We hire out plant to builders and landscapers, who still barrow soil, rubble and paving through gates too narrow for a ride-on dumper. We need an electric tipping mini dumper that one person steers on foot.

1. Carry 400 kg on a flat bed that takes a 1,200 x 800 mm pallet. Load floor no higher than 600 mm. Sides and tailgate at least 180 mm high, let down by hand without tools.
2. Tip its rated loose load over the far end, to at least 40 degrees, in 12 s or less.
3. Drive at 5 km/h or more. Climb short, firm 15% ramps laden, and climb them empty when they are slick with wet clay.
4. Stop when the operator lets go, and hold itself laden on a 25% slope. With a flat battery it must still be possible to push it.
5. With the bed shut: at most 2,100 mm long and 1,200 mm wide. Empty mass at most 370 kg, for our trailers. Clear 90 mm obstacles. The machine must turn round in a yard 5.5 m wide. Grips 750 to 950 mm above the ground.
6. Run on 24 V, charged from a 230 V socket. One charge must cover 5 km laden on firm, level ground.
7. Use our stock wheels: 16 x 6.5-8 lug tyres (406 mm across, 165 mm wide) on rims with four M10 bolts on a 100 mm circle and a 52 mm pilot bore.
8. Live outdoors in rain and mud. A mechanic must be able to work under the raised, empty bed without trusting the lifting gear.
9. We expect to buy 300 a year, at a middle price. The maker is a sheet-metal and welding shop. There is no money for moulds, casting patterns or press tools, and final assembly is by hand tools.

---

**What the slopes and the load ask**

I estimate the empty machine at 332 kg, so laden it weighs 732 x 9.81 = 7.2 kN. A 15% ramp pulls back with 1.07 kN, and rolling on firm ground adds about 0.28 kN: 1.35 kN in all. Holding on 25% takes 1.74 kN. The load's middle lies 894 mm behind the front axle on a 1,130 mm wheelbase, so the rear axle takes 316 of the 400 kg. Tipping starts against 1.77 kN m about the bed's hinge: load and bed, 472 kg, at 382 mm.

**Two motors, four driven wheels**

Rear drive alone is the cheap layout. Laden it would do. Empty, the rear axle carries only about 180 kg; on wet clay with a grip of 0.3 that gives 0.53 kN, while a 15% ramp needs 0.48 kN before any rolling drag. So the front wheels must pull too. Four separate motors would double the gearboxes, brakes and controllers. I use one gear motor a side at the rear, and a chain forward to the front wheel.

Each 600 W motor gives 1.96 N m at 2,930 rpm. Through 40:1 at nine tenths that is 70 N m at the wheel, and 155 N m at the controller's 70 A. Both sides pull 2 x 155 / 0.203 = 1.53 kN for short climbs, but only 0.69 kN continuously. Speed is 73 rpm on a 406 mm tyre, 5.6 km/h.

The front wheels run a longer way in a turn, and a plain chain would wind up. Each rear sprocket therefore sits on a 60 N m clutch that springs hold shut. Both clutches open together while the machine is driven and steered beyond 8 degrees. A switch on the console's left side keeps them shut on slick ground. Slip at 60 N m also limits the pull of the chain on its 14-tooth sprockets to 2.1 kN.

**Steering past the battery boxes**

A whole axle swinging on one pivot is simple to weld. At 40 degrees, though, its tyre would reach about 424 mm behind the axle line, and the battery boxes start at 372 mm. Separate knuckles keep the tyre within about 255 mm. The handlebar turns a 25 mm shaft in a fixed column, and a short arm moves two tie rods. At full lock the inner wheel stands at 39 degrees and the outer at 34.

The kingpins stand inside the rims, 72 mm from the tyre's middle. If one front wheel pulls alone with its full 296 N, the handlebar feels about 19 N m, or 53 N at one grip.

The beam is S355 plate, 60 x 20 mm. About 1.15 kN on a front wheel, 204 mm outside the edge of the seat that the beam bears on, gives 126 MPa at rest across the hole for the steering shaft, where 28 mm of width is left. A threefold jolt, 377 MPa, would take the beam alone just past its yield. The 10 mm seat plate bolted on top carries a share, which must be worked out before release and then tested; if it is too small, the beam must be thicker.

**Lifting the bed from near its front**

An upright single-stage cylinder 600 mm ahead of the hinge needs about 440 mm of stroke for 45 degrees. Closed, it would be longer than the 482 mm between ground and bed. Moved back to 300 mm it barely fits, and 780 mm of raised bed then hangs free in front of it.

A folding scissor lifts 1,016 mm from the hinge and packs flat. Its cylinder has a 40 mm bore and 272 mm stroke. The first 3 degrees take 13.7 mm of stroke, so the laden bed asks about 1.77 x 0.0524 / 0.0137 = 6.8 kN before friction. At 160 bar the cylinder gives 20 kN. The pump's 2 L/min moves it at 26 mm/s, so a full lift takes just over 10 s. Valves on the cylinder lock it both ways.

For service a prop swings up from the frame, and the empty bed is let down onto it at 35 degrees. A pull pin uncouples the bed from the scissor.

**Frame and bed from sawn tube**

Frame members are S235 tube, 50 x 30 x 2.5 mm. The inner rails run from the nose to the tail. The hinge lies 146 mm behind the rear axle and carries about 3.0 kN with the bed level. That is 0.43 kN m on two tail rails of 4.5 cm³ each, 48 MPa. The bed is 2 mm sheet with a folded skirt over 50 x 30 x 2 mm tube. Inside the panels it measures 1,350 x 906 mm.

Each panel is a mitred 25 mm tube frame round a 1.5 mm skin. Four latch hooks drop over pegs into undercut seats, so weight and load keep them shut.

**Axles that take jolts**

The rear axle is 30 mm at the wheel, in 42CrMo4. A laden rear wheel carries about 2.4 kN, 54 mm outside the outer bearing's middle: 50 MPa at rest, 150 MPa in a threefold jolt, against a yield of at least 650 MPa. Fatigue at its key seats must still be worked out. Its housing slides 14 mm in slots to tension the chain. That is more than one 12.7 mm pitch, so two links can come out of a worn chain. Front half shafts are 25 mm, with a constant-velocity joint on each kingpin's axis.

**Making 300 a year without dies**

Tubes are sawn and drilled in jigs. Plates and sheets are laser cut, and folded where needed. Pins, housings, hubs and axles are turned. The splines of front hubs and half shafts need a broach and a hob, which is work for a gear shop. The weldments are MIG welded in jigs. This asks for flat blanks, simple bends, and bores reamed after welding where pivots must line up. Several pieces fit either side when turned over, which saves part numbers. Structure is powder coated; running gear is mostly zinc plated, with fits masked.

I buy most of what needs special tools: gear motors with brakes, clutches, wheel joints, bearings, chains, cylinder, power pack, wheels and switches.

**Letting go stops it**

Each motor has a 6 N m spring brake. Through 40:1 that is 240 N m a side, 2.36 kN at the ground. With the clutches shut, the front wheels hold as well. The grip switches feed the clutch coils and the controllers' interlocks, so stopping doesn't depend on the microcontroller. A latching hand release frees each brake for pushing, and its switch then bars driving. Key and stop button each drop the main contactor.

**Cables and hoses**

Two 12 V 100 Ah sealed batteries lie low on either side of the scissor, behind a 150 A fuse. The column holds charger, controllers and control board. Leads leave through grommets in its floor and run in hangers beside the inner rails, clear of the moving arms. The console's harness hangs in a loop and swings in a curved slot. Two hoses bow between pump and cylinder to follow its swing.

**Building and servicing it**

The welded frame comes first, then rear axles and gear motors, front axle, chain cases and chains, power pack and scissor. Column, steering and console follow, then batteries, bed, panels and wheels. A chain is changed by removing two covers. A battery comes out sideways once its cover, clamp and leads are off.

**Check against the brief**

- Bed: sizes met. It takes the pallet; floor at 534 mm; sides and tailgate 218 mm above it, let down by hand without tools. Carrying 400 kg stays open until the front beam, the rear axle's fatigue and the wheels' load rating are settled.
- Tipping: angle and time met by calculation, 45 degrees in just over 10 s, for loads that run out freely with the tailgate open.
- Speed: met at rated motor speed, 5.6 km/h.
- Laden ramp: met by calculation for short climbs, 1.53 kN against 1.35 kN. The margin is thin; losses in chains and clutches, and how long the motors stand it, are to be tested.
- Empty on clay: straight on, to be tested. In a driven turn with the clutches open only the rear wheels pull, and that is not enough: 0.53 kN against 0.48 + 0.13 = 0.61 kN with rolling drag. So the console's switch keeps the clutches shut on slick ground, and all four wheels together can grip with 0.3 x 332 x 9.81 = 0.98 kN. The front ones run the longer way, though, and pull only once the rear ones slip; whether it then climbs in a turn, and what that costs in steering effort and clutch wear, is to be tested.
- Letting go: met, it cuts the drive and shuts the brakes; the stopping distance is to be tested. Holding on 25%: met by brake torque, 2.36 kN against 1.74 kN; tyre grip is to be tested. Pushing: possible once both brakes are released by hand; the effort of turning the gears backward is to be tested.
- Size: met, about 1,870 mm long and 1,045 mm wide over grips and latch handles.
- Mass: met by estimate, 332 kg. That is also the machine's rating, and still has to be weighed.
- Obstacles: met empty, 110 mm under the battery tie rods on unsquashed tyres. Laden, the tyres squash and take some of the 20 mm in hand; to be tested.
- Turning: about 4.6 m by geometry, to be tested, since the front wheels don't aim at quite the same centre.
- Grips: met, bar at 857 mm.
- Supply: 24 V and 230 V charging met. The 5 km needs about 0.75 kWh of 2.4 kWh; to be tested.
- Stock wheels: fit met, four M10 bolts on a 100 mm circle and a 51.8 mm pilot. The buyer must still give their load rating; a laden rear wheel carries 2.4 kN.
- Rain and mud: to be tested; the sealing of motors, brakes and clutches must first be specified.
- Service support: met by the prop, for the empty bed only; about 0.7 kN puts 4 MPa on its tube.
- Tooling: met, with no moulds, patterns or press tools. Volume: not shown. Price: not costed. Hours and parts for 300 a year must be worked out before release. Assembly by hand tools: to be tried, as bearings and bushes are pressed in.

The main trade-off is the hinge behind the rear axle. It brings the tail out over the heap, but a full solid load tipped against a shut tailgate can lift the front wheels and throw the handlebar up at the operator. An open tailgate doesn't rule that out: with the bed at 30 degrees, 400 kg in one piece at the tail's edge lies 458 mm behind the rear axle and gives 1.80 kN m, while the empty machine's 152 kg on the front wheels hold against it with 1.68 kN m at most. So the operator's instructions and a plate, clamped under the tipping lever's base, forbid tipping solid loads at all. But wet soil can slide out in one lump too, so the hazard stays open: more weight at the nose, or bed and hinge farther forward, must be worked out before release. A lock against tipping on a shut tailgate is missed: before release a switch must be added that keeps the bed from rising until the tailgate is down, and the model doesn't have it. Still to be worked out are its seat at the tail, clear of the tipped heap, its lead across the bed's hinge, and how the control reads a tailgate that swings off its stop as the bed tips.

design.py (build123d, millimetres) builds the pieces and their assembly, and ends with product, the parts list, where each made piece names the folder of its shop programs. Its other words: bodies: what moves as one, the first standing still; joins: how the copies of a body hold; joints: a tree, each at 0 in the pose drawn; stops: copies that meet at the end of a range; loops: pins that close a linkage; couples: gears, screws, belts and cables; rolls: how it runs on the floor; cables: drawn only; order: each copy with the way it comes from, and how far; show: about six seconds of the product at work; along: threaded on before the wire is fixed; carries: the load of its use; yearly: how many are made in a year; spec: the ratings, loads, sizes and flows of such a product; drives: what moves each axis; tools: tool points with their payload. Part 1 of 6:

FILE: design.py
"""Walk-behind electric tipping carrier: 400 kg, 24 V, four driven wheels, scissor hoist, drop sides."""

from functools import cache
from math import acos, asin, atan2, cos, degrees, hypot, pi, radians, sin, tan

from build123d import *


# The front axle lies at x = 0, under the console. Side -1 is the operator's right, side 1 the left.
SIDES = (-1, 1)

# ---- Wheels
WHEELBASE, TRACK = 1130, 700
TYRE_D, TYRE_W, TREAD_PITCHES = 406, 165, 13
AXLE_Z = TYRE_D / 2
RIM_D, RIM_SEAT_D, RIM_W, RIM_DISC = 238, 202.4, 140, 4  # 8 x 5.5 inch rim
WHEEL_PCD, WHEEL_PILOT = 100, 52  # four M10
HUB_FACE_Y = 345

# ---- Frame
FRAME_TOP = 445
RAIL_W, RAIL_H, RAIL_WALL = 30, 50, 2.5
RAIL_UNDER, RAIL_Z = FRAME_TOP - RAIL_H, FRAME_TOP - RAIL_H / 2
NOSE_X, WING_X0, WING_X1, MID_CROSS_X, TAIL_X, REST_X = -100, 372, 960, 1075, 1245, 203
INNER_Y, TAIL_Y, WING_Y = 150, 232, 312  # over the outsides of the rails
BETWEEN_RAILS = 2 * (INNER_Y - RAIL_W)
NOSE_T, NOSE_BOTTOM, NOSE_BACK = 4, 252, 56
NOSE_WINDOW = (164, 78, 307)  # wide, high, height of its middle
BUFFER_X, BUFFER_Y, BUFFER_D, BUFFER_H = 209, 88, 30, 20
BUFFER_STEM_D, BUFFER_STEM_BORE, BUFFER_STUD = 20, 9, 30  # the buffer's M8 stud passes through its stem into a rivet nut
STAY_Z, STAY_WASHER_T = 351, 3
BED_SENSOR_D, BED_SENSOR_L, BED_SENSOR_TOP, BED_SENSOR_NUT_H = 18, 70, 470, 4  # M18 x 1, in the rest cross
WING_GUSSET, CABLE_TIE_X = (122, 60), 752
TRAY_T, TRAY_X1, TRAY_BOTTOM, TRAY_Y0, TRAY_Y1, TRAY_R = 3, 762, 118, 130, 308, 18
TRAY_X = (WING_X0 + TRAY_X1) / 2
WALL_T, WALL_TOP, COVER_T, COVER_TOP, BATTERY_Y = 2, 325, 2, 352, 220
COVER_SCREW = (297, 243)  # y, z
COVER_PLAY = 0.3  # each side of a folded cover or door
EDGE_BREAK = 0.3  # on the cut edges that a hand meets, where a piece is too large for the tumbler and is brushed
TIE_DOWN_DX, TIE_DOWN_Y, CLAMP_T = 171, 235, 3
GUARD_Y, GUARD_T, GUARD_DEPTH, GUARD_HOLE = 110, 1.5, 36.5, 48
GUARD_ENDS, GUARD_TOP, GUARD_BOTTOM, GUARD_CORNER = (41, 53), 42.5, -54, 26  # beyond the front and the rear axle; above and below them
GUARD_X, GUARD_HALF = (WHEELBASE + GUARD_ENDS[1] - GUARD_ENDS[0]) / 2, (WHEELBASE + sum(GUARD_ENDS)) / 2
GUARD_WALL_BOLT, GUARD_END_BOLT = (179, -8), (455, -8)  # from the guard's middle
WEAR_RAIL, WEAR_RAIL_TOPS, WEAR_RAIL_BOLTS = (1000, 16, 25), (22, -35), (-460, 0, 460)  # one under each strand of the chain
WEAR_RAIL_SLIDE = 6  # a rail grows with heat from its middle bolt: its outer bolts, run up snug, slide in slots of the guard
DRIVE_TIE_AT = (100, -38)  # from the rear axle
PUMP_X, PUMP_Z, PUMP_BOLTS, BRIDGE_T = 700, 128, 82, 6

# ---- Drive line; lengths run along each axle from the kingpin or the drive plate
KINGPIN_Y, DRIVE_PLATE_T, KNUCKLE_T = 278, 8, 12
SEAT_FIT, SLIP_FIT, BORE_FIT = 0.01, -0.04, -0.02  # bearing seats m5, hub seats f7, housings N7
KEY_W, KEY_H, KEY_SUNK, KEYWAY_DEEP = 8, 7, 4, 3.3  # DIN 6885 for shafts of 25 and 30
HUB_KEY_L, GEARBOX_KEY_L, SPROCKET_KEY_L = 45, 80, 22
HUB_D, HUB_FLANGE_T, SHOULDER_R = 124, 10, 1
CHAIN_PITCH, SPROCKET_TEETH, SPROCKET_T, CHAIN_Y = 12.7, 14, 7.2, 93.6  # ISO 606 08B-1
SPROCKET_R = CHAIN_PITCH / 2 / sin(pi / SPROCKET_TEETH)

# Front wheels: a constant-velocity joint on the kingpin's axis, its stub splined into the hub, and a half shaft with a bearing each side of its sprocket
SHAFT_D, COLLAR_D = 25, 32
SPLINE_MODULE, SPLINE_TEETH, SPLINE_ANGLE, SPLINE_SHIFT, SPLINE_PLAY = 1, 18, 20, 0.8, 0.05  # JIS D 2001, 20 x 18 x 1, side fit
SHAFT_SPLINE, HUB_SPLINE = (17.1, 19.8), (18, 20)  # minor and major diameters
BELL_R, BELL_INSIDE_R, BELL_MOUTH, RACE_R, RACE_W, CAGE_W = 30, 24, -9, 16.5, 20, 10
BEARING_BORE, BEARING_D, BEARING_W, BEARING_LAND = 30, 54, 24, 38  # DAC 30 54 24
FRONT_SEAT, HOUSING_D, HOUSING_LIP_D, HOUSING_LIP = 29, 68, 46, 3
KNUCKLE_AT, HOUSING_L = FRONT_SEAT - KNUCKLE_T, KNUCKLE_T + BEARING_W + HOUSING_LIP
BORE_CLIP_GROOVE, BORE_CLIP_T = (57, 2.15), 2  # DIN 472
HUB_AT, HUB_END = FRONT_SEAT + 0.5, 96  # the hub's sleeve stops short of the joint, so that the nut clamps the bearing
STUB_THREAD_D, STUB_THREAD, STUB_END, END_WASHER_T = 16, (92, 124), 128, 6  # M16 x 1.5
HALF_SHAFT = (-RACE_W / 2, KINGPIN_Y - 29)
NECK_D, NECK, NECK_SLOPE = 17, (14, 26), 30  # the hob runs out in the neck
HANGER_Y, STRAP_Y, STRAP_T, STRAP_BOLTS = 144, 58, 8, (17, 94)  # inner faces; bolts: beside and above the axle
INSERT_L, SPROCKET_HUB_D, SHAFT_GROOVE_D = 27, 44, 23.9  # groove: DIN 471
SPROCKET_AT, SPROCKET_END = KINGPIN_Y - HANGER_Y + INSERT_L, KINGPIN_Y - CHAIN_Y + SPROCKET_T / 2  # between the outer bearing's collar and a circlip
SPROCKET_L = round(SPROCKET_END - SPROCKET_AT)
SPROCKET_KEY_AT = SPROCKET_AT + SPROCKET_L / 2

# Rear wheels: the axle runs in a housing that slides on the drive plate to tension the chain; the gearbox hangs on the axle
AXLE_D, AXLE_COLLAR_D, REAR_NOSE_D, AXLE_WASHER_T = 30, 38, 42, 6
HUB_L, HUB_NOSE_L = 50, 7
END_GAP, END_THREAD, LOCK_WASHER_T = 1, 24, 2.5  # each end bolt draws its stack tight
REAR_BEARING_D, REAR_BEARING_W, REAR_SPACER_L = 62, 20, 34  # 4206
REAR_STACK = 2 * REAR_BEARING_W + REAR_SPACER_L
REAR_HOUSING_D, REAR_HOUSING_L, REAR_LIP_D, REAR_FLANGE_D, REAR_FLANGE_T, REAR_PCD = 74, 77, 54, 124, 12, 100
TAKE_UP = (-2, 12)  # more than a pitch, so that two links can come out of a worn chain
PLATE_FRONT, JACK_AT, JACK_L = -70, 7, 40
GEARBOX_Y, GEARBOX_HALF, QUILL_HALF, QUILL_D = 172, 43, 46, 45
GEARBOX_BOLTS, GEAR_OFFSET, GEAR_RATIO, MOTOR_D = 90, 50, 40, 110
MOTOR_STATIONS = (-92, -235, -262, -282, -322)  # flange, end bell, brake, brake cover, tail
BRAKE_PIVOT = (sum(MOTOR_STATIONS[2:4]) / 2, 0, 41)
RELEASE_SWITCH_AT, RELEASE_SWITCH_SIZE, BRAKE_HANDLE_AT = (BRAKE_PIVOT[0], 7.7, 46), (19, 6.4, 9), 60
TORQUE_ARM_L, TORQUE_ARM_T, TORQUE_BUSH_L = 150, 5, 16
STEADY_D, STEADY_W, STEADY_Y, STEADY_T, STEADY_LUG_T = 55, 9, 122, 10, 12  # 16006, between gearbox and clutch; y of its outer face
STEADY_BOLTS = [(86, 3), (118, 3)]  # behind and above the axle
SPROCKET_SPACER_L = GEARBOX_Y - QUILL_HALF - STEADY_Y
CLUTCH_Y, CLUTCH_L, CLUTCH_HUB_D, CLUTCH_DRUM_D, CLUTCH_DRUM_AT = STEADY_Y - STEADY_W, 66, 36, 70, 29  # lengths run inward from its outer end
COIL_D, COIL_L, COIL_EAR_T = 110, 21, 3
COIL_AT = CLUTCH_Y - GUARD_Y + GUARD_DEPTH + GUARD_T + COIL_EAR_T
REAR_AXLE = (CLUTCH_Y - CLUTCH_L - TAIL_Y + END_GAP, REAR_STACK + HUB_L - END_GAP)
REAR_KEYS = ((CLUTCH_Y - TAIL_Y - CLUTCH_L / 2, HUB_KEY_L), (GEARBOX_Y - TAIL_Y, GEARBOX_KEY_L), (REAR_STACK + HUB_L / 2 - END_GAP, HUB_KEY_L))  # middle, length

# ---- Steering
BEAM_W, BEAM_T, BEAM_Z, BEAM_END = 60, 20, 315, 66  # it ends so far inside each kingpin
SEAT_T, SEAT_X = 10, (-45, 52)
SEAT_Z = BEAM_Z + BEAM_T
BEAM_BOLTS = [(x, s * 100) for s in SIDES for x in (-15, 15)]
ARM_Z = 251  # underside of the pitman arm
KNUCKLE_HALF, KNUCKLE_HIGH, KNUCKLE_EAR_R, BUSH_FLANGE = 46, 44, 22, 2  # the knuckle plate, each way from the axle
KNUCKLE_TOP, KING_PLAY = KNUCKLE_HIGH + KNUCKLE_T, 0.5  # the machine's weight takes up the end play
AXLE_EARS = (-KNUCKLE_TOP - BUSH_FLANGE - KING_PLAY - KNUCKLE_T, KNUCKLE_TOP + BUSH_FLANGE)  # their undersides, above the axle
AXLE_CHEEK_T, AXLE_CHEEK_TIP, HANGER_BELOW = 6, 32, 52
AXLE_EAR_R = BEAM_W / 2 - AXLE_CHEEK_T
KINGPIN_L, KINGPIN_FLANGE_T, KINGPIN_PCD, KING_FLANGE_D = 24, 5, 34, 32
KNUCKLE_PIN, PITMAN_PIN = (-76, 14), (-69, 0)  # at full lock the inner wheel stands at 39 deg and the outer at 34
LOCK, STOP_RADIUS, STOP_PIN_D, STOP_PIN_L, STOP_SLOT, STOP_Z, STOP_TOP = 40, -PITMAN_PIN[0], 16, 20, 20, 272, 312
CROSS_BOLT_D, SHOULDER_L, CROSS_BOLT_Z = 10, 40, 287  # ISO 7379
PITMAN_BOSS_D, PITMAN_BORE, PITMAN_BOSS_L = SHOULDER_L, SHAFT_D + 0.1, 40
TIE_ROD_D, TIE_ROD_L, TIE_ROD_THREAD, BALL_W, THIN_NUT_H = 16, 224, 20, 14, 5
TIE_Z = {s: ARM_Z - THIN_NUT_H - BALL_W * (1 + s / 2) for s in SIDES}  # on the pitman arm the left rod hangs under the right one
KNUCKLE_BALL_Z = AXLE_Z + KNUCKLE_T / 2 + THIN_NUT_H + BALL_W / 2
FLANGE_BEARING_BOLTS, FLANGE_BEARING_T, SET_SCREW_Z = 75, 8, 22  # UFL005, for M8
SENSOR_D, SENSOR_H, SENSOR_SCREWS, SENSOR_SET_SCREW_Z = 56, 12, 72, 17

# ---- Column and console
COLUMN_X0, COLUMN_X1, COLUMN_Y, COLUMN_TOP, COLUMN_T, COLUMN_FLOOR_T = -123, 88, 178, 835, 2, 3
COLUMN_BOLTS_X = (-55, 68)
COLUMN_HEEL = (COLUMN_X1 - 6, COLUMN_X1 + 10)  # the floor stands out under the back wall
DOOR_TOP, DOOR_SCREW_X, DOOR_SCREWS_Z, INLET_Z = 820, -103, (500, 765), 478
CHARGER_X, CHARGER_SCREWS_Z = -54, (658, 745)
GROMMET_AT, GROMMET_D = (38, 84), 50
CABLE_HANGERS_X, CABLE_WAY_Z, CABLE_RUN_Z, HARNESS_RADIUS, HARNESS_HOLE = (352, 690), 381, 378, 48, 16
HARNESS_SLOT, UPSTAND = 22, (133, 127, 6)
CONTROLLER_AT, CONTROLLER_HOLES = (115, 620), (70, 120)  # y, z on the back wall
CONTACTOR_AT, CONTACTOR_HOLES, MINUS_POST_AT = (-25, 600), 44, (38, 520)
FUSE_BLOCK_AT, FUSE_BLOCK_HOLES, EARTH_STUDS_AT = (3, 515), 40, (-60, 60)  # studs: x on the shell, y on the door
MOTOR_RISER = (50, 84)  # x, y where each motor's cable leaves the column
BOARD_AT, BOARD_SIZE, BOARD_HOLES, BOARD_T, STANDOFF_L = (-95, 770), (120, 90), (110, 80), 1.6, 12
BOARD_PLUGS = {"console": (-22, 30), "supply": (40, 30), "charger": (54, 10), "steering": (54, -8), "contactor": (-46, -30), "pump": (-33, -30), "valve": (-20, -30),
               "clutches": (-7, -30), "left drive": (14, -30), "right drive": (34, -30), "releases": (-45, 31), "bed": (54, -24)}
CONSOLE_X0, CONSOLE_X1, CONSOLE_Y, CONSOLE_Z0, CONSOLE_TOP, CONSOLE_T = -95, 76, 117, 843, 1002, 2
SLOPE_FOOT, SLOPE_HEAD, CHEEK_X1, HOOD_LIP = (CONSOLE_X0, 908), (-39, CONSOLE_TOP), 44, 18
HEAD_T, DIAL_T, PANEL_HOLE, GAUGE_D = 3, 1, 22.5, 50
KNOB_Y, GAUGE_Y, STOP_BUTTON_Z, KEY_AT, SOCKET_AT, LEVER_AT = 52, -28, 884, (-9, 938), (-32, 890), (20, 62)
CONSOLE_FRONT_SCREW, CONSOLE_BACK_SCREW = (100, 879), (60, 868)  # y, z
CONSOLE_SIDE_SCREWS = ((23, 984), (23, 868))  # x, z
PLUG_BLOCK_AT, PLUG_BLOCK_HOLES = (45, 62), 56
BAR_D, BAR_WALL, BAR_X, BAR_HALF, BAR_SWEEP, BAR_ARM, BAR_BEND_R = 22, 3, -58, 165, 45, 250, 66
BAR_Z = CONSOLE_Z0 + HEAD_T + BAR_D / 2
HEAD_PLATE_T, HEAD_PLATE_HALF = 12, 60
GRIP_L, PERCH_BACK, PERCH_DROOP, HAND_PIVOT = 120, 146, 40, 34

# ---- Bed: x from its front edge, z from the lower edge of its skirt
TILT, MOST_TILT = 22, 45
HINGE = (1276, 460)
BED_HINGE, BED_TOP_PIN = (1082, -22), (66, -14)
BED_L, BED_W, SKIRT, FLOOR_T = 1400, 956, 52, 2
JOIST_W, JOIST_H, JOIST_WALL, JOIST_INSET, RUNNER_Y = 30, 50, 2, 4, 217
CROSS_JOISTS_X, OUTER_JOISTS_X = (680, 1000), (360, 680, 1000)
POST, POST_WALL, SKIN_T = 25, 1.5, 1.5
SIDE_L, SIDE_TOP, HEAD_TOP = 1344, 270, 422
SWAGE, SWAGE_DEPTH, SKIN_IN, HEAD_SKIN_IN = (113, 186), 6, 12, 20
UPRIGHT_W, UPRIGHTS_X, GATE_UPRIGHT_X = 92, (300, 996, 1296), 200
UPRIGHT_FLANK, UPRIGHT_SLOT, END_RIB_W = 18, (30, 16, 205), 38  # slot: wide, high, height of its middle
KNUCKLE_D, KNUCKLE_WALL, KNUCKLE_L, HINGE_PLAY, PANEL_AXIS = 14, 2.8, 122, 0.8, (-11, 32)
LEAF_W, LEAF_T, LUG_T, SIDE_HINGE_X, GATE_HINGE_X = 55, 4, 8, 367, 204
LUG_AT = KNUCKLE_L + 2 * HINGE_PLAY  # from the head of its hinge screw
LATCH_Z, LATCH_D, SLEEVE_D, SLEEVE_L, BLADE_T, BLADE_HALF, LATCH_LEAN = 222, 10, 16, 30, 5, 12, 10
PEG_D, PEG_L, LATCH_PLAY = 8, 12, 2
PEG_REACH = SLEEVE_D / 2 + (BED_L - SIDE_L) / 2 + POST / 2
LATCH_STEM, LATCH_HANDLE, LATCH_TIP, LATCH_KINK, LATCH_BEND_R, LATCH_THREAD = 74, 112, 32, 30, 15, 22
LATCH_UNDERCUT, DISC_T, DISCS, DISCS_L = 2.8, 0.8, 4, 4.4  # four DIN 2093 B 20 in series, 5.4 long when free
HOOK_D, HOOK_OUT, HOOK_DOWN, HOOK_BEND_R, SIDE_HOOKS_X, HEAD_HOOK_Y = 7, 24, 44, 11, (712, 1186), 248
MOUNT, MOUNT_Y, MOUNT_BOLTS, MOUNT_CLAMP_Z, MOUNT_FOOT_W = (50, 25, 150), 345, 100, 345, 70
LASHING_D, LASHING_SIZE, LASHING_BEND_R, LASHING_Z = 5, (42, 22), 8, 216
BRACKET_T, BRACKET_BOLTS_X, BRACKET_SCREWS_Z, HEAD_STAY_Y, HEAD_STAY = 3, (52, 116), (95, 168), 392, 20
HEAD_BOLT_X, HEAD_BOLT_Y, HEAD_STAY_L, SILL_SLEEVE = 13, 240, 158, (12, 7, 24)

# ---- Hoist
HOIST_BASE = (210, 270)
LOWER_L, UPPER_L, EYE_AT = 580, 500, 168
RAM_FOOT = (40, -135)  # on the lower arm
UPPER_W, UPPER_T, UPPER_BACK, ARM_BOSS_D = 68, 5, 27, 32
PLATE_T, HANGER_T, BOSS_D, PIVOT_PLAY = 6, 8, 35, 1
PIN_D, PIN_SEAT_D, PIN_HOLE, PIN_BUSH_D, PIN_BUSH_L, PIN_HEAD, CLIP_GROOVE = 19.94, 20.05, 20, 25, 12, (28, 4), (19, 1.3)  # DIN 471
CLIP_PLAY, PIN_THREAD, KNOB_THREAD, BUSH_TIGHT = 1, 16, 8, 0.04
LOWER_GAP = UPPER_W + 2 * BUSH_FLANGE + PIVOT_PLAY
LOWER_W = LOWER_GAP + 2 * PLATE_T
HANGER_GAP = LOWER_W + 2 * BUSH_FLANGE + PIVOT_PLAY
HINGE_BOSS_L = JOIST_W - 2 * BUSH_FLANGE - PIVOT_PLAY
RAM_D, RAM_BORE, RAM_ROD, RAM_BASE, PISTON_L, GLAND_L = 50, 40, 25, 30, 30, 50
RAM_SPARE = 4  # stroke in hand when the bed lies on its buffers
TOP_PIN_HEAD_D, TOP_PIN_HEAD, TOP_PIN_TAIL, R_CLIP_D, R_CLIP_HOLE, R_CLIP_PLAY = 32, 20, 12, 4, 4.2, 0.4
DOWEL_D, DOWEL_L, DOWEL_SLOT = 6, 16, (-3, 22, 6.2, 3.5)  # slot in the top pin's head: middle, long, wide, deep
PROP_X, PROP_Y, PROP_HEEL, PROP_TILT, PROP_LUG_T = 912, -238, 12, 35, 6  # the prop holds the bed at this tilt for service
PROP_CUP, PROP_CUP_WALL, PROP_CUP_L = 50, 4, 20

X, Y, Z = Vector(1, 0, 0), Vector(0, 1, 0), Vector(0, 0, 1)
UP = (Align.CENTER, Align.CENTER, Align.MIN)
CUT = Mode.SUBTRACT


# ---------------------------------------------------------------- places

def at(origin, z=Z, x=None):
    """The place whose z axis points along z."""
    z = Vector(z).normalized()
    return Location(Plane(origin, x_dir=x or (Y if abs(z.X) > 0.99 else X - z * z.X), z_dir=z))


def spot(place, *point):
    return (place * Pos(*point)).position


def way(place, direction):
    return spot(place, *direction) - place.position


def lengthwise(x, y, z, thickness):
    """For a plate that stands along the machine with its middle at y."""
    return at((x, y + thickness / 2, z), -Y)


def laid(origin, along, outward):
    """For a tube: x along it, and its long side outward."""
    return at(origin, outward.cross(along), along)


def handed(s, x, y, z):
    """For a piece whose +y side faces outward on side s."""
    return Pos(x, s * y, z) * Rot(0, 0, 90 - 90 * s)


def on_back_wall(y, z):
    return at((COLUMN_X1 - COLUMN_T, y, z), -X, -Y)


def square(pitch, other=None):
    return [(i * pitch / 2, j * (other or pitch) / 2) for i in SIDES for j in SIDES]


def link(a, b):
    """Stands at a with its x axis toward b, both in the middle plane."""
    return Pos(a) * Rot(0, -degrees(atan2(b.Z - a.Z, b.X - a.X)), 0)


def bed_place(tilt):
    return Pos(HINGE[0], 0, HINGE[1]) * Rot(0, tilt, 0) * Pos(-BED_HINGE[0], 0, -BED_HINGE[1])


def hoist(tilt):
    """Base, knee, top pin, cylinder foot and rod eye at that tilt."""
    base, top = Vector(HOIST_BASE[0], 0, HOIST_BASE[1]), spot(bed_place(tilt), BED_TOP_PIN[0], 0, BED_TOP_PIN[1])
    span = (top - base).length
    lower = link(base, top) * Rot(0, degrees(acos((LOWER_L**2 + span**2 - UPPER_L**2) / (2 * LOWER_L * span))), 0)
    knee = spot(lower, LOWER_L, 0, 0)
    return base, knee, top, spot(lower, RAM_FOOT[0], 0, RAM_FOOT[1]), knee + (top - knee) * (EYE_AT / UPPER_L)


def ram_length(tilt):
    foot, eye = hoist(tilt)[3:]
    return (eye - foot).length


RAM_CLOSED, RAM_NOW, RAM_OPEN = ram_length(0), ram_length(TILT), ram_length(MOST_TILT)
BASE, KNEE, TOP, FOOT, EYE = hoist(TILT)
BED, LOWER, UPPER, RAM = bed_place(TILT), link(BASE, KNEE), link(KNEE, TOP), link(FOOT, EYE)
BED_X, BED_Z = way(BED, X), way(BED, Z)

# The prop lies on the battery tray. Swung up, it leans past upright against the outrigger, and the bed is let down onto it
PROP_PIVOT = Vector(PROP_X, PROP_Y, RAIL_UNDER + POST / 2)
PROP_REST = Vector(WING_X1 - RAIL_W + 2 * RAIL_WALL, PROP_Y, FRAME_TOP - 2 * RAIL_WALL) - PROP_PIVOT
PROP_LEAN = degrees(acos((POST / 2 + 2 * RAIL_WALL) / PROP_REST.length) - atan2(PROP_REST.Z, PROP_REST.X))
PROP_L = round((spot(bed_place(PROP_TILT), OUTER_JOISTS_X[1], PROP_Y, 0) - PROP_PIVOT).length)
PROP_GAP = SHOULDER_L - 2 * PROP_LUG_T - 0.4  # the nut seats on the screw's shoulder, clear of the lugs

# Panels: x along the panel, y into the bed from its outer face.
SIDE = {s: BED * Pos(BED_L / 2, s * BED_W / 2, 0) * Rot(0, 0, 90 + 90 * s) for s in SIDES}
HEAD, GATE = BED * Rot(0, 0, -90), BED * Pos(BED_L, 0, 0) * Rot(0, 0, 90)
DROPS = [(SIDE[-1], SIDE_HINGE_X), (SIDE[1], SIDE_HINGE_X), (GATE, GATE_HINGE_X)]
LATCHES = [(panel, e) for panel in (HEAD, GATE) for e in SIDES]

# Axles: z runs along the shaft, away from the joint in front and outward at the rear.
STUB = {s: at((0, s * KINGPIN_Y, AXLE_Z), s * Y) for s in SIDES}
INBOARD = {s: at((0, s * KINGPIN_Y, AXLE_Z), -s * Y, Z) for s in SIDES}
REAR = {s: at((WHEELBASE, s * TAIL_Y, AXLE_Z), s * Y) for s in SIDES}
FLIP = Rot(180, 0, 0)
CLUTCHES = {s: REAR[s] * Pos(0, 0, CLUTCH_Y - TAIL_Y) * FLIP for s in SIDES}
REAR_HOLES = square(REAR_PCD * cos(pi / 4))
KINGPIN_HOLES = [Vector(KINGPIN_PCD / 2, 0).rotate(Axis.Z, angle) for angle in (90, 210, 330)]
WHEELS = [at((x, s * HUB_FACE_Y, AXLE_Z), s * Y) for x in (0, WHEELBASE) for s in SIDES]
WHEEL_HOLES = square(WHEEL_PCD * cos(pi / 4))
GEARBOX = {s: Pos(WHEELBASE, s * GEARBOX_Y, AXLE_Z) for s in SIDES}
MOTOR = {s: GEARBOX[s] * Pos(0, 0, GEAR_OFFSET) for s in SIDES}
BRAKE = {s: MOTOR[s] * Rot(-100 * s, 0, 0) for s in SIDES}
TIE_PINS = {s: (Vector(*PITMAN_PIN, TIE_Z[s]), Vector(KNUCKLE_PIN[0], s * (KINGPIN_Y + KNUCKLE_PIN[1]), KNUCKLE_BALL_Z)) for s in SIDES}
TIE_RUNS = [(a, b - a) for s in SIDES for a, b in (TIE_PINS[s], TIE_PINS[s][::-1])]
ROD_ENDS = [at(ball, run.cross(Z).cross(run), run) for ball, run in TIE_RUNS]
ROD_MOUTHS = [place * Pos((run.length - TIE_ROD_L) / 2, 0, 0) for place, (_, run) in zip(ROD_ENDS, TIE_RUNS)]
BATTERY = {s: Pos(TRAY_X, s * BATTERY_Y, TRAY_BOTTOM + TRAY_T) * Rot(0, 0, 90 + 90 * s) for s in SIDES}
BATTERY_SIZE, POLE_X, POLE_Y, POLE_TOP = (330, 173, 220), 135, 55, 226

# Controls: z out of the panel.
SLOPE_RUN = Vector(SLOPE_HEAD[0] - SLOPE_FOOT[0], 0, SLOPE_HEAD[1] - SLOPE_FOOT[1])
SLOPE = at(Vector(SLOPE_FOOT[0], 0, SLOPE_FOOT[1]) + SLOPE_RUN / 2, SLOPE_RUN.cross(Y), -Y)
KNOB, GAUGE = SLOPE * Pos(-KNOB_Y, 0, 0), SLOPE * Pos(-GAUGE_Y, 0, 0)
STOP_BUTTON = at((CONSOLE_X0, 0, STOP_BUTTON_Z), -X, -Y)
KEY_SWITCH, SOCKET = (at((x, -CONSOLE_Y, z), -Y) for x, z in (KEY_AT, SOCKET_AT))
CLUTCH_SWITCH = at((KEY_AT[0], CONSOLE_Y, KEY_AT[1]), Y)  # opposite the key; it keeps the clutches shut on slick ground
LEVERS = [Pos(LEVER_AT[0], s * LEVER_AT[1], CONSOLE_TOP) for s in SIDES]
INLET = at((COLUMN_X0, 0, INLET_Z), -X, -Y)
ON_DIAL = Pos(0, 0, DIAL_T)
BAR_WAY = {s: Vector(-sin(radians(BAR_SWEEP)), s * cos(radians(BAR_SWEEP)), 0) for s in SIDES}
BAR_END = {s: Vector(BAR_X, s * BAR_HALF, BAR_Z) + BAR_WAY[s] * BAR_ARM for s in SIDES}
PERCH = {s: at(BAR_END[s] - BAR_WAY[s] * PERCH_BACK, BAR_WAY[s], BAR_WAY[s].cross(Z) * (s * cos(radians(PERCH_DROOP))) - Z * sin(radians(PERCH_DROOP))) for s in SIDES}
CONTROLLERS = {s: on_back_wall(s * CONTROLLER_AT[0], CONTROLLER_AT[1]) for s in SIDES}
CONTACTOR, MINUS_POST, FUSE_BLOCK = (on_back_wall(*point) for point in (CONTACTOR_AT, MINUS_POST_AT, FUSE_BLOCK_AT))
EARTH_STUDS = [at((EARTH_STUDS_AT[0], COLUMN_Y, INLET_Z), -Y), at((COLUMN_X0, EARTH_STUDS_AT[1], INLET_Z), X)]
CHARGER = at((CHARGER_X, COLUMN_T - COLUMN_Y, sum(CHARGER_SCREWS_Z) / 2), Y)
UNIT_HOLES = [*((s * CONTROLLER_AT[0] + y, CONTROLLER_AT[1] + z) for s in SIDES for y, z in square(*CONTROLLER_HOLES)),
              *((CONTACTOR_AT[0] + s * CONTACTOR_HOLES / 2, CONTACTOR_AT[1]) for s in SIDES), MINUS_POST_AT,
              *((FUSE_BLOCK_AT[0], FUSE_BLOCK_AT[1] + s * FUSE_BLOCK_HOLES / 2) for s in SIDES)]
BOARD_SCREWS = [(i * BOARD_HOLES[0] / 2, j * BOARD_HOLES[1] / 2) for i in (-1, 0, 1) for j in SIDES]
STANDOFFS = [(BOARD_AT[0] + y, BOARD_AT[1] + z) for y, z in BOARD_SCREWS]
BOARD = at((COLUMN_X1 - STANDOFF_L, *BOARD_AT), -X, -Y)
CLINCH_HOLE, STANDOFF_HOLE, STUD_HOLE, CLIP_HOLE = 8.7, 4.2, 5, 6.5
RIVET_NUT_D, RIVET_NUT_L, FRAME_NUT_D, FRAME_NUT_L = 9, 13, 11, 17  # rivet nuts M6 and M8


# ---------------------------------------------------------------- sketches and features

def outline(*corners, on=Plane.XY):
    """A face through corners (x, y) or (x, y, radius)."""
    with BuildSketch() as face:
        Polygon(*[c[:2] for c in corners], align=None)
        for x, y, *radius in corners:
            if radius:
                fillet(face.vertices().sort_by_distance((x, y, 0))[0], radius[0])
    return on * face.sketch


def wrapped(*circles, on=Plane.XY):
    """The face inside a belt laid anticlockwise round circles (x, y, radius); a negative radius is a hollow."""
    spans = []
    for (x0, y0, r0), (x1, y1, r1) in zip(circles, circles[1:] + circles[:1]):
        out = atan2(y1 - y0, x1 - x0) - acos((r0 - r1) / hypot(x1 - x0, y1 - y0))
        spans.append((Vector(x0 + r0 * cos(out), y0 + r0 * sin(out)), Vector(x1 + r1 * cos(out), y1 + r1 * sin(out))))
    with BuildSketch() as face:
        with BuildLine():
            for (a, b), (c, _) in zip(spans, spans[1:] + spans[:1]):
                Line(a, b)
                if (c - b).length > 1e-6:
                    TangentArc(b, c, tangent=b - a)
        make_face()
    return on * face.sketch


def folded(points, t, r=None, on=Plane.XY):
    """The section of a folded sheet. points run along one face, and the metal lies to their left; r is the inside radius."""
    r, points = r or t, [Vector(p) for p in points]
    lefts = [Z.cross(b - a).normalized() for a, b in zip(points, points[1:])]
    near, far = [], []
    for p, before, after in zip(points, lefts[:1] + lefts, lefts + lefts[-1:]):
        q, turn = p + (before + after) * (t / (1 + before.dot(after))), before.cross(after).Z
        radii = ((), ()) if abs(turn) < 1e-9 else ((r + t,), (r,)) if turn > 0 else ((r,), (r + t,))
        near.append((p.X, p.Y, *radii[0]))
        far.append((q.X, q.Y, *radii[1]))
    return outline(*near, *far[::-1], on=on)


def rounded(x0, x1, y0, y1, r=0, on=Plane.XY):
    return outline(*[(x, y, r)[: 3 if r else 2] for x, y in ((x0, y0), (x1, y0), (x1, y1), (x0, y1))], on=on)


def half_section(profile):
    """(radius, z) corners of a turned piece, ready to revolve about z."""
    return outline(*profile, on=Plane.XZ)


def round_bar(d, a, b, mode=Mode.ADD):
    a, b = Vector(a), Vector(b)
    with Locations(at(a, b - a)):
        Cylinder(d / 2, (b - a).length, align=UP, mode=mode)


def block(x0, x1, y0, y1, z0, z1, mode=Mode.ADD):
    with Locations(((x0 + x1) / 2, (y0 + y1) / 2, (z0 + z1) / 2)):
        Box(abs(x1 - x0), abs(y1 - y0), abs(z1 - z0), mode=mode)


def holes(d, points, along=Z, reach=3000):
    """Holes that run half of reach each way from their points."""
    with Locations(*[at(p, along) for p in points]):
        Cylinder(d / 2, reach, mode=CUT)


def break_edges(part, t, size):
    """Chamfers the cut edges of a sheet t thick on both its faces. Size 0 leaves them square, as they come off the laser."""
    if size:
        cut = part.faces().filter_by(lambda face: 2 * face.area < t * sum(edge.length for edge in face.edges()))
        skins = part.faces() - cut
        chamfer([edge for edge in cut.edges() if edge in skins.edges() and not edge.is_closed], size)


def tapped(d, depth, mouth, inward):
    """A blind coarse thread and the drilled run-out behind it."""
    mouth, pitch = Vector(mouth), PITCH[d]
    round_bar(d, mouth, mouth + inward * depth, CUT)
    round_bar(d - pitch, mouth, mouth + inward * (depth + 3 * pitch), CUT)


def keyseat(d, middle, long, wide=KEY_W, deep=KEY_SUNK):
    with BuildSketch(Plane(origin=(d / 2 - deep, 0, middle), x_dir=Z, z_dir=X)) as slot:
        SlotOverall(long, wide)
    extrude(slot.sketch, KEY_H, mode=CUT)


def keyed_bore(d):
    holes(d, [(0, 0)])
    block(0, d / 2 + KEYWAY_DEEP, -KEY_W / 2, KEY_W / 2, -200, 200, CUT)


def spline_flanks(minor, major, play):
    """Root, middle and tip of each involute flank, in turn round the shaft; play widens its teeth."""
    pitch_d, pressure, involute = SPLINE_MODULE * SPLINE_TEETH, radians(SPLINE_ANGLE), lambda angle: tan(angle) - angle
    tooth = SPLINE_MODULE * (pi / 2 + 2 * SPLINE_SHIFT * tan(pressure)) + play
    half = lambda d: degrees(tooth / pitch_d + involute(pressure) - involute(acos(pitch_d * cos(pressure) / d)))
    rising = (minor, (minor + major) / 2, major)
    return [[Vector(d / 2, 0).rotate(Axis.Z, 360 * k / SPLINE_TEETH + e * half(d)) for d in rising[::-e]] for k in range(SPLINE_TEETH) for e in SIDES]


def spline(diameters, play, z):
    flanks = spline_flanks(*diameters, play)
    with BuildSketch() as face:
        with BuildLine():
            for flank, following in zip(flanks, flanks[1:] + flanks[:1]):
                ThreePointArc(*flank)
                RadiusArc(flank[-1], following[0], -flank[-1].length)
        make_face()
    return Pos(0, 0, z) * face.sketch


def slots(wide, apart, points):
    """Slots along x, apart between the centres of their ends."""
    with BuildSketch() as face, Locations(*points):
        SlotCenterToCenter(apart, wide)
    return face.sketch


def harness_slot(wide):
    with BuildSketch() as face:
        with BuildLine(mode=Mode.PRIVATE) as path:
            CenterArc((0, 0), HARNESS_RADIUS, -LOCK, 2 * LOCK)
        SlotArc(path.wire(), wide)
    return face.sketch


def ticks(centre, r0, r1, angles):
    """The engraved marks of a dial."""
    for angle in angles:
        with Locations(Pos(*centre, DIAL_T) * Rot(0, 0, angle) * Pos((r0 + r1) / 2, 0, 0)):
            Box(r1 - r0, TICK_W, 2 * TICK_DEPTH, mode=CUT)


PITCH = {3: 0.5, 5: 0.8, 6: 1, 8: 1.25, 10: 1.5}
TICK_W, TICK_DEPTH = 0.4, 0.3


def tube(w, h, wall, length, mitres=(0, 0), drilled=()):
    """Hollow section along x. A mitre is the slope of its cut: 1 keeps the -y side long and -1 the +y side; drilled: (d, point, direction, reach)."""
    with BuildPart() as p:
        with BuildSketch(Plane.YZ):
            RectangleRounded(w, h, 2 * wall)
            RectangleRounded(w - 2 * wall, h - 2 * wall, wall, mode=CUT)
        extrude(amount=length)
        for end, inward, mitre in zip((0, length), (1, -1), mitres):
            if mitre:
                split(bisect_by=Plane(origin=(end + inward * abs(mitre) * w / 2, 0, 0), z_dir=(inward, -mitre, 0)))
        for d, point, direction, reach in drilled:
            holes(d, [point], direction, reach)
    return p.part


def pipe(d, bore, length):
    with BuildPart() as p:
        with BuildSketch():
            Circle(d / 2)
            if bore:
                Circle(bore / 2, mode=CUT)
        extrude(amount=length)
    return p.part


def bent_rod(d, corners, radius, wall=0):
    with BuildPart() as p:
        with BuildLine() as path:
            FilletPolyline(*corners, radius=radius)
        with BuildSketch(Plane(origin=corners[0], z_dir=Vector(corners[1]) - Vector(corners[0]))):
            Circle(d / 2)
            if wall:
                Circle(d / 2 - wall, mode=CUT)
        sweep(path=path.wire())
    return p.part


# ---------------------------------------------------------------- frame

def rail(length, mitres=(0, 0), drilled=()):
    return tube(RAIL_W, RAIL_H, RAIL_WALL, length, mitres, drilled)


def make_inner_rail():
    """Drilled through both walls, so that it serves either side; the lower holes drain it."""
    clip = (CLIP_HOLE, (MOTOR_RISER[0] - NOSE_X, RAIL_W / 2, 0), Y, 10)
    return rail(TAIL_X - RAIL_W - NOSE_X, (1, 0), [clip, *((FRAME_NUT_D, (x - NOSE_X, 0, 0), Z, 100) for x in COLUMN_BOLTS_X)])


def make_nose_cross():
    return rail(2 * INNER_Y, (1, 1))


def make_outer_rail():
    return rail(WING_X1 - WING_X0, (1, 1))


def make_outrigger():
    return rail(WING_Y - INNER_Y, (0, 1))


def make_tail_rail():
    return rail(TAIL_X - WING_X1, (0, 1))


def make_tail_cross():
    return rail(2 * TAIL_Y, (1, 1))


def make_middle_cross():
    return rail(BETWEEN_RAILS)


def make_rest_cross():
    """Lies flat; carries the bed's buffers and its sensor above, and the hoist below."""
    buffers = [(FRAME_NUT_D, (BETWEEN_RAILS / 2 + s * BUFFER_Y, REST_X - BUFFER_X, RAIL_W / 2), Z, 10) for s in SIDES]
    return tube(RAIL_H, RAIL_W, RAIL_WALL, BETWEEN_RAILS, drilled=[*buffers, (BED_SENSOR_D + 0.5, (BETWEEN_RAILS / 2, 0, 0), Z, 100)])


def make_drive_tie():
    """Keeps the drive plates from splaying under the wheel loads."""
    return rail(2 * (TAIL_Y - DRIVE_PLATE_T))


def make_steady_lug():
    """Sits over the drive tie's back corner. Origin on the rear axle."""
    (x0, z), (x1, _) = STEADY_BOLTS
    back, top = DRIVE_TIE_AT[0] + RAIL_W / 2, DRIVE_TIE_AT[1] + RAIL_H / 2
    with BuildPart() as p:
        extrude(outline((x0 - 12, top), (back, top), (back, top - 35), (x1 + 14, top - 25, 5), (x1 + 14, z + 14, 5), (x0 - 12, z + 14, 5)), STEADY_LUG_T)
        holes(10, STEADY_BOLTS)
    return p.part


def make_steady_arm():
    """Holds the bearing beside the clutch, and follows the axle in its slots when the chain is tensioned. Origin on the axle."""
    x, z = STEADY_BOLTS[1]
    with BuildPart() as p:
        extrude(wrapped((0, 0, 38), (70, z - 44, -30), (x + 2, z, 14)), STEADY_T)
        holes(STEADY_D + BORE_FIT, [(0, 0)])
        extrude(slots(11, TAKE_UP[1] - TAKE_UP[0], [(x - sum(TAKE_UP) / 2, z) for x, z in STEADY_BOLTS]), STEADY_T, mode=CUT)
    return p.part


def make_nose_box(edge=EDGE_BREAK):
    """Origin on the steering axis at its lower edge."""
    wide, high, middle = NOSE_WINDOW
    with BuildPart() as p:
        extrude(folded([(NOSE_BACK, INNER_Y), (NOSE_X, INNER_Y), (NOSE_X, -INNER_Y), (NOSE_BACK, -INNER_Y)], NOSE_T, 5), RAIL_UNDER - NOSE_BOTTOM)
        extrude(rounded(-wide / 2, wide / 2, -high / 2, high / 2, 12, Plane(origin=(NOSE_X, 0, middle - NOSE_BOTTOM), x_dir=Y, z_dir=X)), NOSE_T, mode=CUT)
        extrude(rounded(-48, BEAM_W / 2 + 5, -10, SEAT_Z - NOSE_BOTTOM + 2, 3, Plane.XZ), 2 * INNER_Y, both=True, mode=CUT)  # the axle beam comes up through here
        break_edges(p.part, NOSE_T, edge)
    return p.part


def make_stop_plate():
    """Closes the lower part of the nose window; its curved slot ends the steering lock. Origin on the steering axis."""
    front, half = NOSE_X + NOSE_T, NOSE_WINDOW[0] / 2 + 12
    arc = LOCK - degrees((STOP_SLOT - STOP_PIN_D) / 2 / STOP_RADIUS)
    with BuildPart() as p:
        extrude(folded([(front, STOP_TOP - STOP_Z), (front, 0), (-BEAM_W / 2 - 2, 0)], NOSE_T, 5, Plane.XZ), half, both=True)
        with BuildSketch():
            with BuildLine(mode=Mode.PRIVATE) as path:
                CenterArc((0, 0), STOP_RADIUS, 180 - arc, 2 * arc)
            SlotArc(path.wire(), STOP_SLOT)
        extrude(amount=NOSE_T, mode=CUT)
    return p.part


def make_axle_seat(edge=EDGE_BREAK):
    with BuildPart() as p:
        extrude(rounded(*SEAT_X, NOSE_T - INNER_Y, INNER_Y - NOSE_T), SEAT_T)
        holes(SHAFT_D + 4, [(0, 0)])
        holes(11, BEAM_BOLTS)
        holes(8, [(0, s * FLANGE_BEARING_BOLTS / 2) for s in SIDES])
        break_edges(p.part, SEAT_T, edge)
    return p.part


def make_gusset():
    """Origin on the hoist stay."""
    top, front = RAIL_UNDER - STAY_Z, NOSE_BACK - REST_X
    with BuildPart() as p:
        extrude(outline((front, top), (front, top - 14), (-57, -12, 20), (22, -22, 16), (30, top)), NOSE_T)
        holes(11, [(0, 0)])
    return p.part


def make_wing_gusset():
    """Lies level in the corner of inner rail and front outrigger."""
    long, wide = WING_GUSSET
    with BuildPart() as p:
        extrude(outline((0, 0), (0, wide), (-6, wide), (-long, 6), (-long, 0)), NOSE_T)
    return p.part


def make_hoist_hanger():
    """Origin on the base pin."""
    x, top = REST_X - HOIST_BASE[0], FRAME_TOP - RAIL_W - HOIST_BASE[1]
    with BuildPart() as p:
        extrude(wrapped((0, 0, 26), (x + RAIL_H / 2 - 3, top, 0), (x - RAIL_H / 2 + 3, top, 0)), HANGER_T)
        holes(PIN_HOLE, [(0, 0)])
        holes(11, [(x, STAY_Z - HOIST_BASE[1])])
    return p.part


def make_hoist_stay():
    return pipe(20, 11, INNER_Y - NOSE_T - HANGER_GAP / 2 - HANGER_T)


def make_cable_hanger():
    """Origin in its grommet, +x toward the rail."""
    rail, top = BETWEEN_RAILS / 2 - GROMMET_AT[1], FRAME_TOP - 10 - CABLE_WAY_Z
    with BuildPart() as p:
        extrude(wrapped((0, 0, GROMMET_D / 2 + 6), (rail, top - RAIL_H + 15, 0), (rail, top, 0)), COLUMN_FLOOR_T)
        holes(GROMMET_D, [(0, 0)])
    return p.part


def make_drive_plate(edge=EDGE_BREAK):
    """Origin on the rear axle; the bearing housing slides in its slots."""
    top, back, bottom = RAIL_UNDER - AXLE_Z, DRIVE_TIE_AT[0] + RAIL_W / 2 + 7, DRIVE_TIE_AT[1] - RAIL_H / 2 - 7
    middle, travel = sum(TAKE_UP) / 2, TAKE_UP[1] - TAKE_UP[0]
    with BuildPart() as p:
        extrude(outline((PLATE_FRONT, top), (PLATE_FRONT, bottom, 20), (back, bottom, 10), (back, 0), (TAIL_X - WHEELBASE - 10, top)), DRIVE_PLATE_T)
        break_edges(p.part, DRIVE_PLATE_T, edge)
        extrude(slots(REAR_NOSE_D + 2, travel, [(middle, 0)]), DRIVE_PLATE_T, mode=CUT)
        extrude(slots(11, travel + 8, [(x + middle, y) for x, y in REAR_HOLES]), DRIVE_PLATE_T, mode=CUT)  # for square necks
    return p.part


def make_jack_lug():
    """Its screw pushes the rear housing back against the chain's pull. Origin on the screw, +x outward."""
    with BuildPart() as p:
        extrude(outline((-JACK_AT - DRIVE_PLATE_T, -15), (12, -15, 6), (12, 15, 6), (-JACK_AT - DRIVE_PLATE_T, 15)), DRIVE_PLATE_T)
        holes(8, [(0, 0)])
    return p.part


def make_torque_lug():
    """Hangs under the inner rail. Origin on the torque arm's bolt."""
    top = RAIL_UNDER - AXLE_Z - TORQUE_ARM_L
    with BuildPart() as p:
        extrude(wrapped((0, 0, 16), (28, top, 0), (-28, top, 0)), HANGER_T)
        holes(11, [(0, 0)])
    return p.part


def make_prop():
    """Its tip is cut to lie flat under the bed's joist: the long side is down when it is stowed, and to the front when it stands."""
    slope = tan(radians(round(PROP_TILT - PROP_LEAN)))
    return tube(POST, POST, JOIST_WALL, PROP_HEEL + PROP_L + slope * POST / 2, (0, slope), [(10.5, (PROP_HEEL, 0, 0), Z, 100)])


def make_prop_lug():
    """Origin on the prop's bolt."""
    back = WING_X1 - RAIL_W - PROP_X
    with BuildPart() as p:
        extrude(wrapped((0, 0, 15), (back, -6, 0), (back, 26, 0)), PROP_LUG_T)
        holes(10.5, [(0, 0)])
    return p.part


def make_hinge_lug():
    """A saddle for the hinge boss. Origin on the bed's hinge."""
    x, top, horn = TAIL_X - HINGE[0], FRAME_TOP - HINGE[1], ARM_BOSS_D / 2 + 5
    with BuildPart() as p:
        extrude(outline((x, top - 3), (x, top - RAIL_H + 5), (x + 14, top - RAIL_H + 5), (horn, -16, 6), (horn, -3), (-horn, -3)), HANGER_T)
        holes(ARM_BOSS_D, [(0, 0)])
    return p.part


def make_hinge_boss():
    return pipe(ARM_BOSS_D, PIN_BUSH_D, HINGE_BOSS_L)


def make_battery_tray(edge=EDGE_BREAK):
    """Origin in the middle of its inner lower edge; +y is outward."""
    half, high = (TRAY_X1 - WING_X0) / 2, RAIL_UNDER - TRAY_BOTTOM
    with BuildPart() as p:
        extrude(folded([(-half, high), (-half, 0), (half, 0), (half, high)], TRAY_T, TRAY_R - TRAY_T, Plane.XZ), TRAY_Y1 - TRAY_Y0, dir=Y)
        holes(CLINCH_HOLE, [(0, COVER_SCREW[0] - TRAY_Y0, COVER_SCREW[1] - TRAY_BOTTOM)], X)
        holes(6.6, [(s * TIE_DOWN_DX, TIE_DOWN_Y - TRAY_Y0) for s in SIDES], Z, 20)
        holes(12, [(s * BATTERY_SIZE[0] / 2, 30) for s in SIDES], Z, 20)  # drains
        break_edges(p.part, TRAY_T, edge)
    return p.part


def make_tray_wall(edge=EDGE_BREAK):
    half = (TRAY_X1 - WING_X0) / 2
    with BuildPart() as p:
        extrude(outline((-half, 0, TRAY_R), (half, 0, TRAY_R), *((s * half, WALL_TOP - TRAY_BOTTOM, 5) for s in (1, -1))), WALL_T)
        holes(9, [(GUARD_X - TRAY_X + s * GUARD_WALL_BOLT[0], AXLE_Z - TRAY_BOTTOM + GUARD_WALL_BOLT[1]) for s in SIDES])
        break_edges(p.part, WALL_T, edge)
    return p.part

def make_battery_cover(edge=EDGE_BREAK):
    """Its lower corners follow the tray's bends. Origin in the middle of its outer lower edge."""
    half, foot = (TRAY_X1 - WING_X0) / 2 + COVER_PLAY + COVER_T, TRAY_R + COVER_T
    face = half - 2 * COVER_T - 0.5  # clear of the bends
    with BuildPart() as p:
        extrude(folded([(half, -25), (half, 0), (-half, 0), (-half, -25)], COVER_T, on=Plane.XY.offset(foot)), COVER_TOP - TRAY_BOTTOM - foot)
        extrude(outline((-face, 0, TRAY_R), (face, 0, TRAY_R), (face, foot), (-face, foot), on=Plane.XZ), COVER_T)
        holes(6.6, [(0, COVER_SCREW[0] - WING_Y, COVER_SCREW[1] - TRAY_BOTTOM)], X)
        break_edges(p.part, COVER_T, edge)
    return p.part


def make_battery_clamp(edge=EDGE_BREAK):
    """+y is outward; its wing closes the middle of the gap over the cover."""
    end, wing = TIE_DOWN_DX + 10, WING_Y - COVER_T - 2 - TIE_DOWN_Y
    with BuildPart() as p:
        extrude(outline((-end, -20, 5), (end, -20, 5), (end, 20, 5), (100, 20, 5), (90, wing, 5), (-90, wing, 5), (-100, 20, 5), (-end, 20, 5)), CLAMP_T)
        holes(6.6, [(s * TIE_DOWN_DX, 0) for s in SIDES])
        break_edges(p.part, CLAMP_T, edge)
    return p.part


def make_pump_bridge(edge=EDGE_BREAK):
    with BuildPart() as p:
        extrude(rounded(-40, 40, WALL_T - TRAY_Y0, TRAY_Y0 - WALL_T), BRIDGE_T)
        holes(11, [(0, s * PUMP_BOLTS / 2) for s in SIDES])
        break_edges(p.part, BRIDGE_T, edge)
    return p.part


def guard_corners(inset=0):
    """Anticlockwise round both sprockets."""
    x, top, bottom, corner = GUARD_HALF - inset, GUARD_TOP - inset, GUARD_BOTTOM + inset, GUARD_CORNER - inset * (1 - tan(pi / 8))
    end = [(x - corner, bottom), (x, bottom + corner), (x, top - corner), (x - corner, top)]
    return end + [(-x, y) for x, y in end[::-1]]


WEAR_RAIL_HOLES = [(x, top - WEAR_RAIL[1] / 2) for top in WEAR_RAIL_TOPS for x in WEAR_RAIL_BOLTS]


def make_chain_guard(edge=EDGE_BREAK):
    """A tray round chain and sprockets, whose hubs pass its floor. Origin in the middle of its outer face."""
    bend, relief = 2 * GUARD_T + 0.5, 0.8
    corners = guard_corners(bend)
    with BuildPart() as p:
        extrude(outline(*corners), GUARD_T)
        for a, b in zip(map(Vector, corners), map(Vector, corners[1:] + corners[:1])):
            along = (b - a).normalized()
            cut = Plane(origin=b - along * relief, x_dir=along.cross(Z), z_dir=-along)
            extrude(folded([(-bend, 0), (bend, 0), (bend, GUARD_DEPTH)], GUARD_T, on=cut), (b - a).length - 2 * relief, dir=-along)
        break_edges(p.part, GUARD_T, edge)
        extrude(slots(GUARD_HOLE, TAKE_UP[1] - TAKE_UP[0], [(s * (WHEELBASE - GUARD_X + sum(TAKE_UP) / 2), 0) for s in SIDES]), GUARD_T, mode=CUT)
        holes(6.6, [(x, y) for x, y in WEAR_RAIL_HOLES if x == 0])
        extrude(slots(6.6, WEAR_RAIL_SLIDE, [(x, y) for x, y in WEAR_RAIL_HOLES if x != 0]), GUARD_T, mode=CUT)
        holes(9, [(s * x, y) for s in SIDES for x, y in (GUARD_WALL_BOLT, GUARD_END_BOLT)])
    return p.part


def make_guard_cover(edge=EDGE_BREAK):
    """Closes the rear half of a chain guard up to the clutch, whose magnet closes the rest; it slides off forward."""
    end = WHEELBASE + TAKE_UP[0] - GUARD_X
    with BuildPart() as p:
        extrude(rounded(0.5, end, GUARD_BOTTOM, GUARD_TOP, 2), GUARD_T)
        holes(CLUTCH_DRUM_D + 4, [(end, 0)])
        holes(9, [GUARD_WALL_BOLT, GUARD_END_BOLT])
        break_edges(p.part, GUARD_T, edge)
    return p.part


def make_front_cover(edge=EDGE_BREAK):
    """Closes the front half; it comes up from below, astride the half shaft."""
    half = SHAFT_D / 2 + 2
    with BuildPart() as p:
        extrude(outline((0.5, GUARD_BOTTOM, 3), *((*corner, 3) for corner in guard_corners()[:4]), (0.5, GUARD_TOP, 3)), GUARD_T)
        holes(9, [GUARD_WALL_BOLT, GUARD_END_BOLT])
        holes(2 * half, [(GUARD_X, 0)])
        block(GUARD_X - half, GUARD_X + half, 0, GUARD_TOP, 0, GUARD_T, CUT)
        block(GUARD_X, GUARD_HALF, GUARD_TOP - 5, GUARD_TOP, 0, GUARD_T, CUT)
        break_edges(p.part, GUARD_T, edge)
    return p.part


def make_wear_rail():
    """A strand of the chain slides on it, and is led on by its ramped ends. Origin in the middle of its seat."""
    long, high, wide = WEAR_RAIL
    with BuildPart() as p:
        extrude(outline((-long / 2, -high / 2), (long / 2, -high / 2), (long / 2 - high, high / 2), (high - long / 2, high / 2)), wide)
        holes(6.6, [(x, 0) for x in WEAR_RAIL_BOLTS])
    return p.part


def make_guard_spacer():
    return pipe(KNUCKLE_D, KNUCKLE_D - 2 * KNUCKLE_WALL, TRAY_Y0 - WALL_T - GUARD_Y)


BUFFER_STEM_L = HINGE[1] - BED_HINGE[1] - FRAME_TOP - BUFFER_H


def make_buffer_stem():
    """Stands on the rest cross, and holds a rubber buffer up to the level bed."""
    return pipe(BUFFER_STEM_D, BUFFER_STEM_BORE, BUFFER_STEM_L)


# ---------------------------------------------------------------- axles

def bearing_bore(d, stack, lip_d, long):
    r = (d + BORE_FIT) / 2
    return [(r + 1, 0), (r, 1), (r, stack), (lip_d / 2, stack), (lip_d / 2, long)]


HOUSING_INSIDE = bearing_bore(BEARING_D, HOUSING_L - HOUSING_LIP, HOUSING_LIP_D, HOUSING_L)


def make_bearing_housing():
    """Welded through the knuckle plate and then bored; the wheel bearing lies between its lip and a circlip."""
    with BuildPart() as p:
        revolve(half_section([(HOUSING_D / 2, 0), (HOUSING_D / 2, HOUSING_L), *HOUSING_INSIDE[::-1]]), Axis.Z)
        round_bar(BORE_CLIP_GROOVE[0], (0, 0, KNUCKLE_T - BORE_CLIP_GROOVE[1]), (0, 0, KNUCKLE_T), CUT)
    return p.part
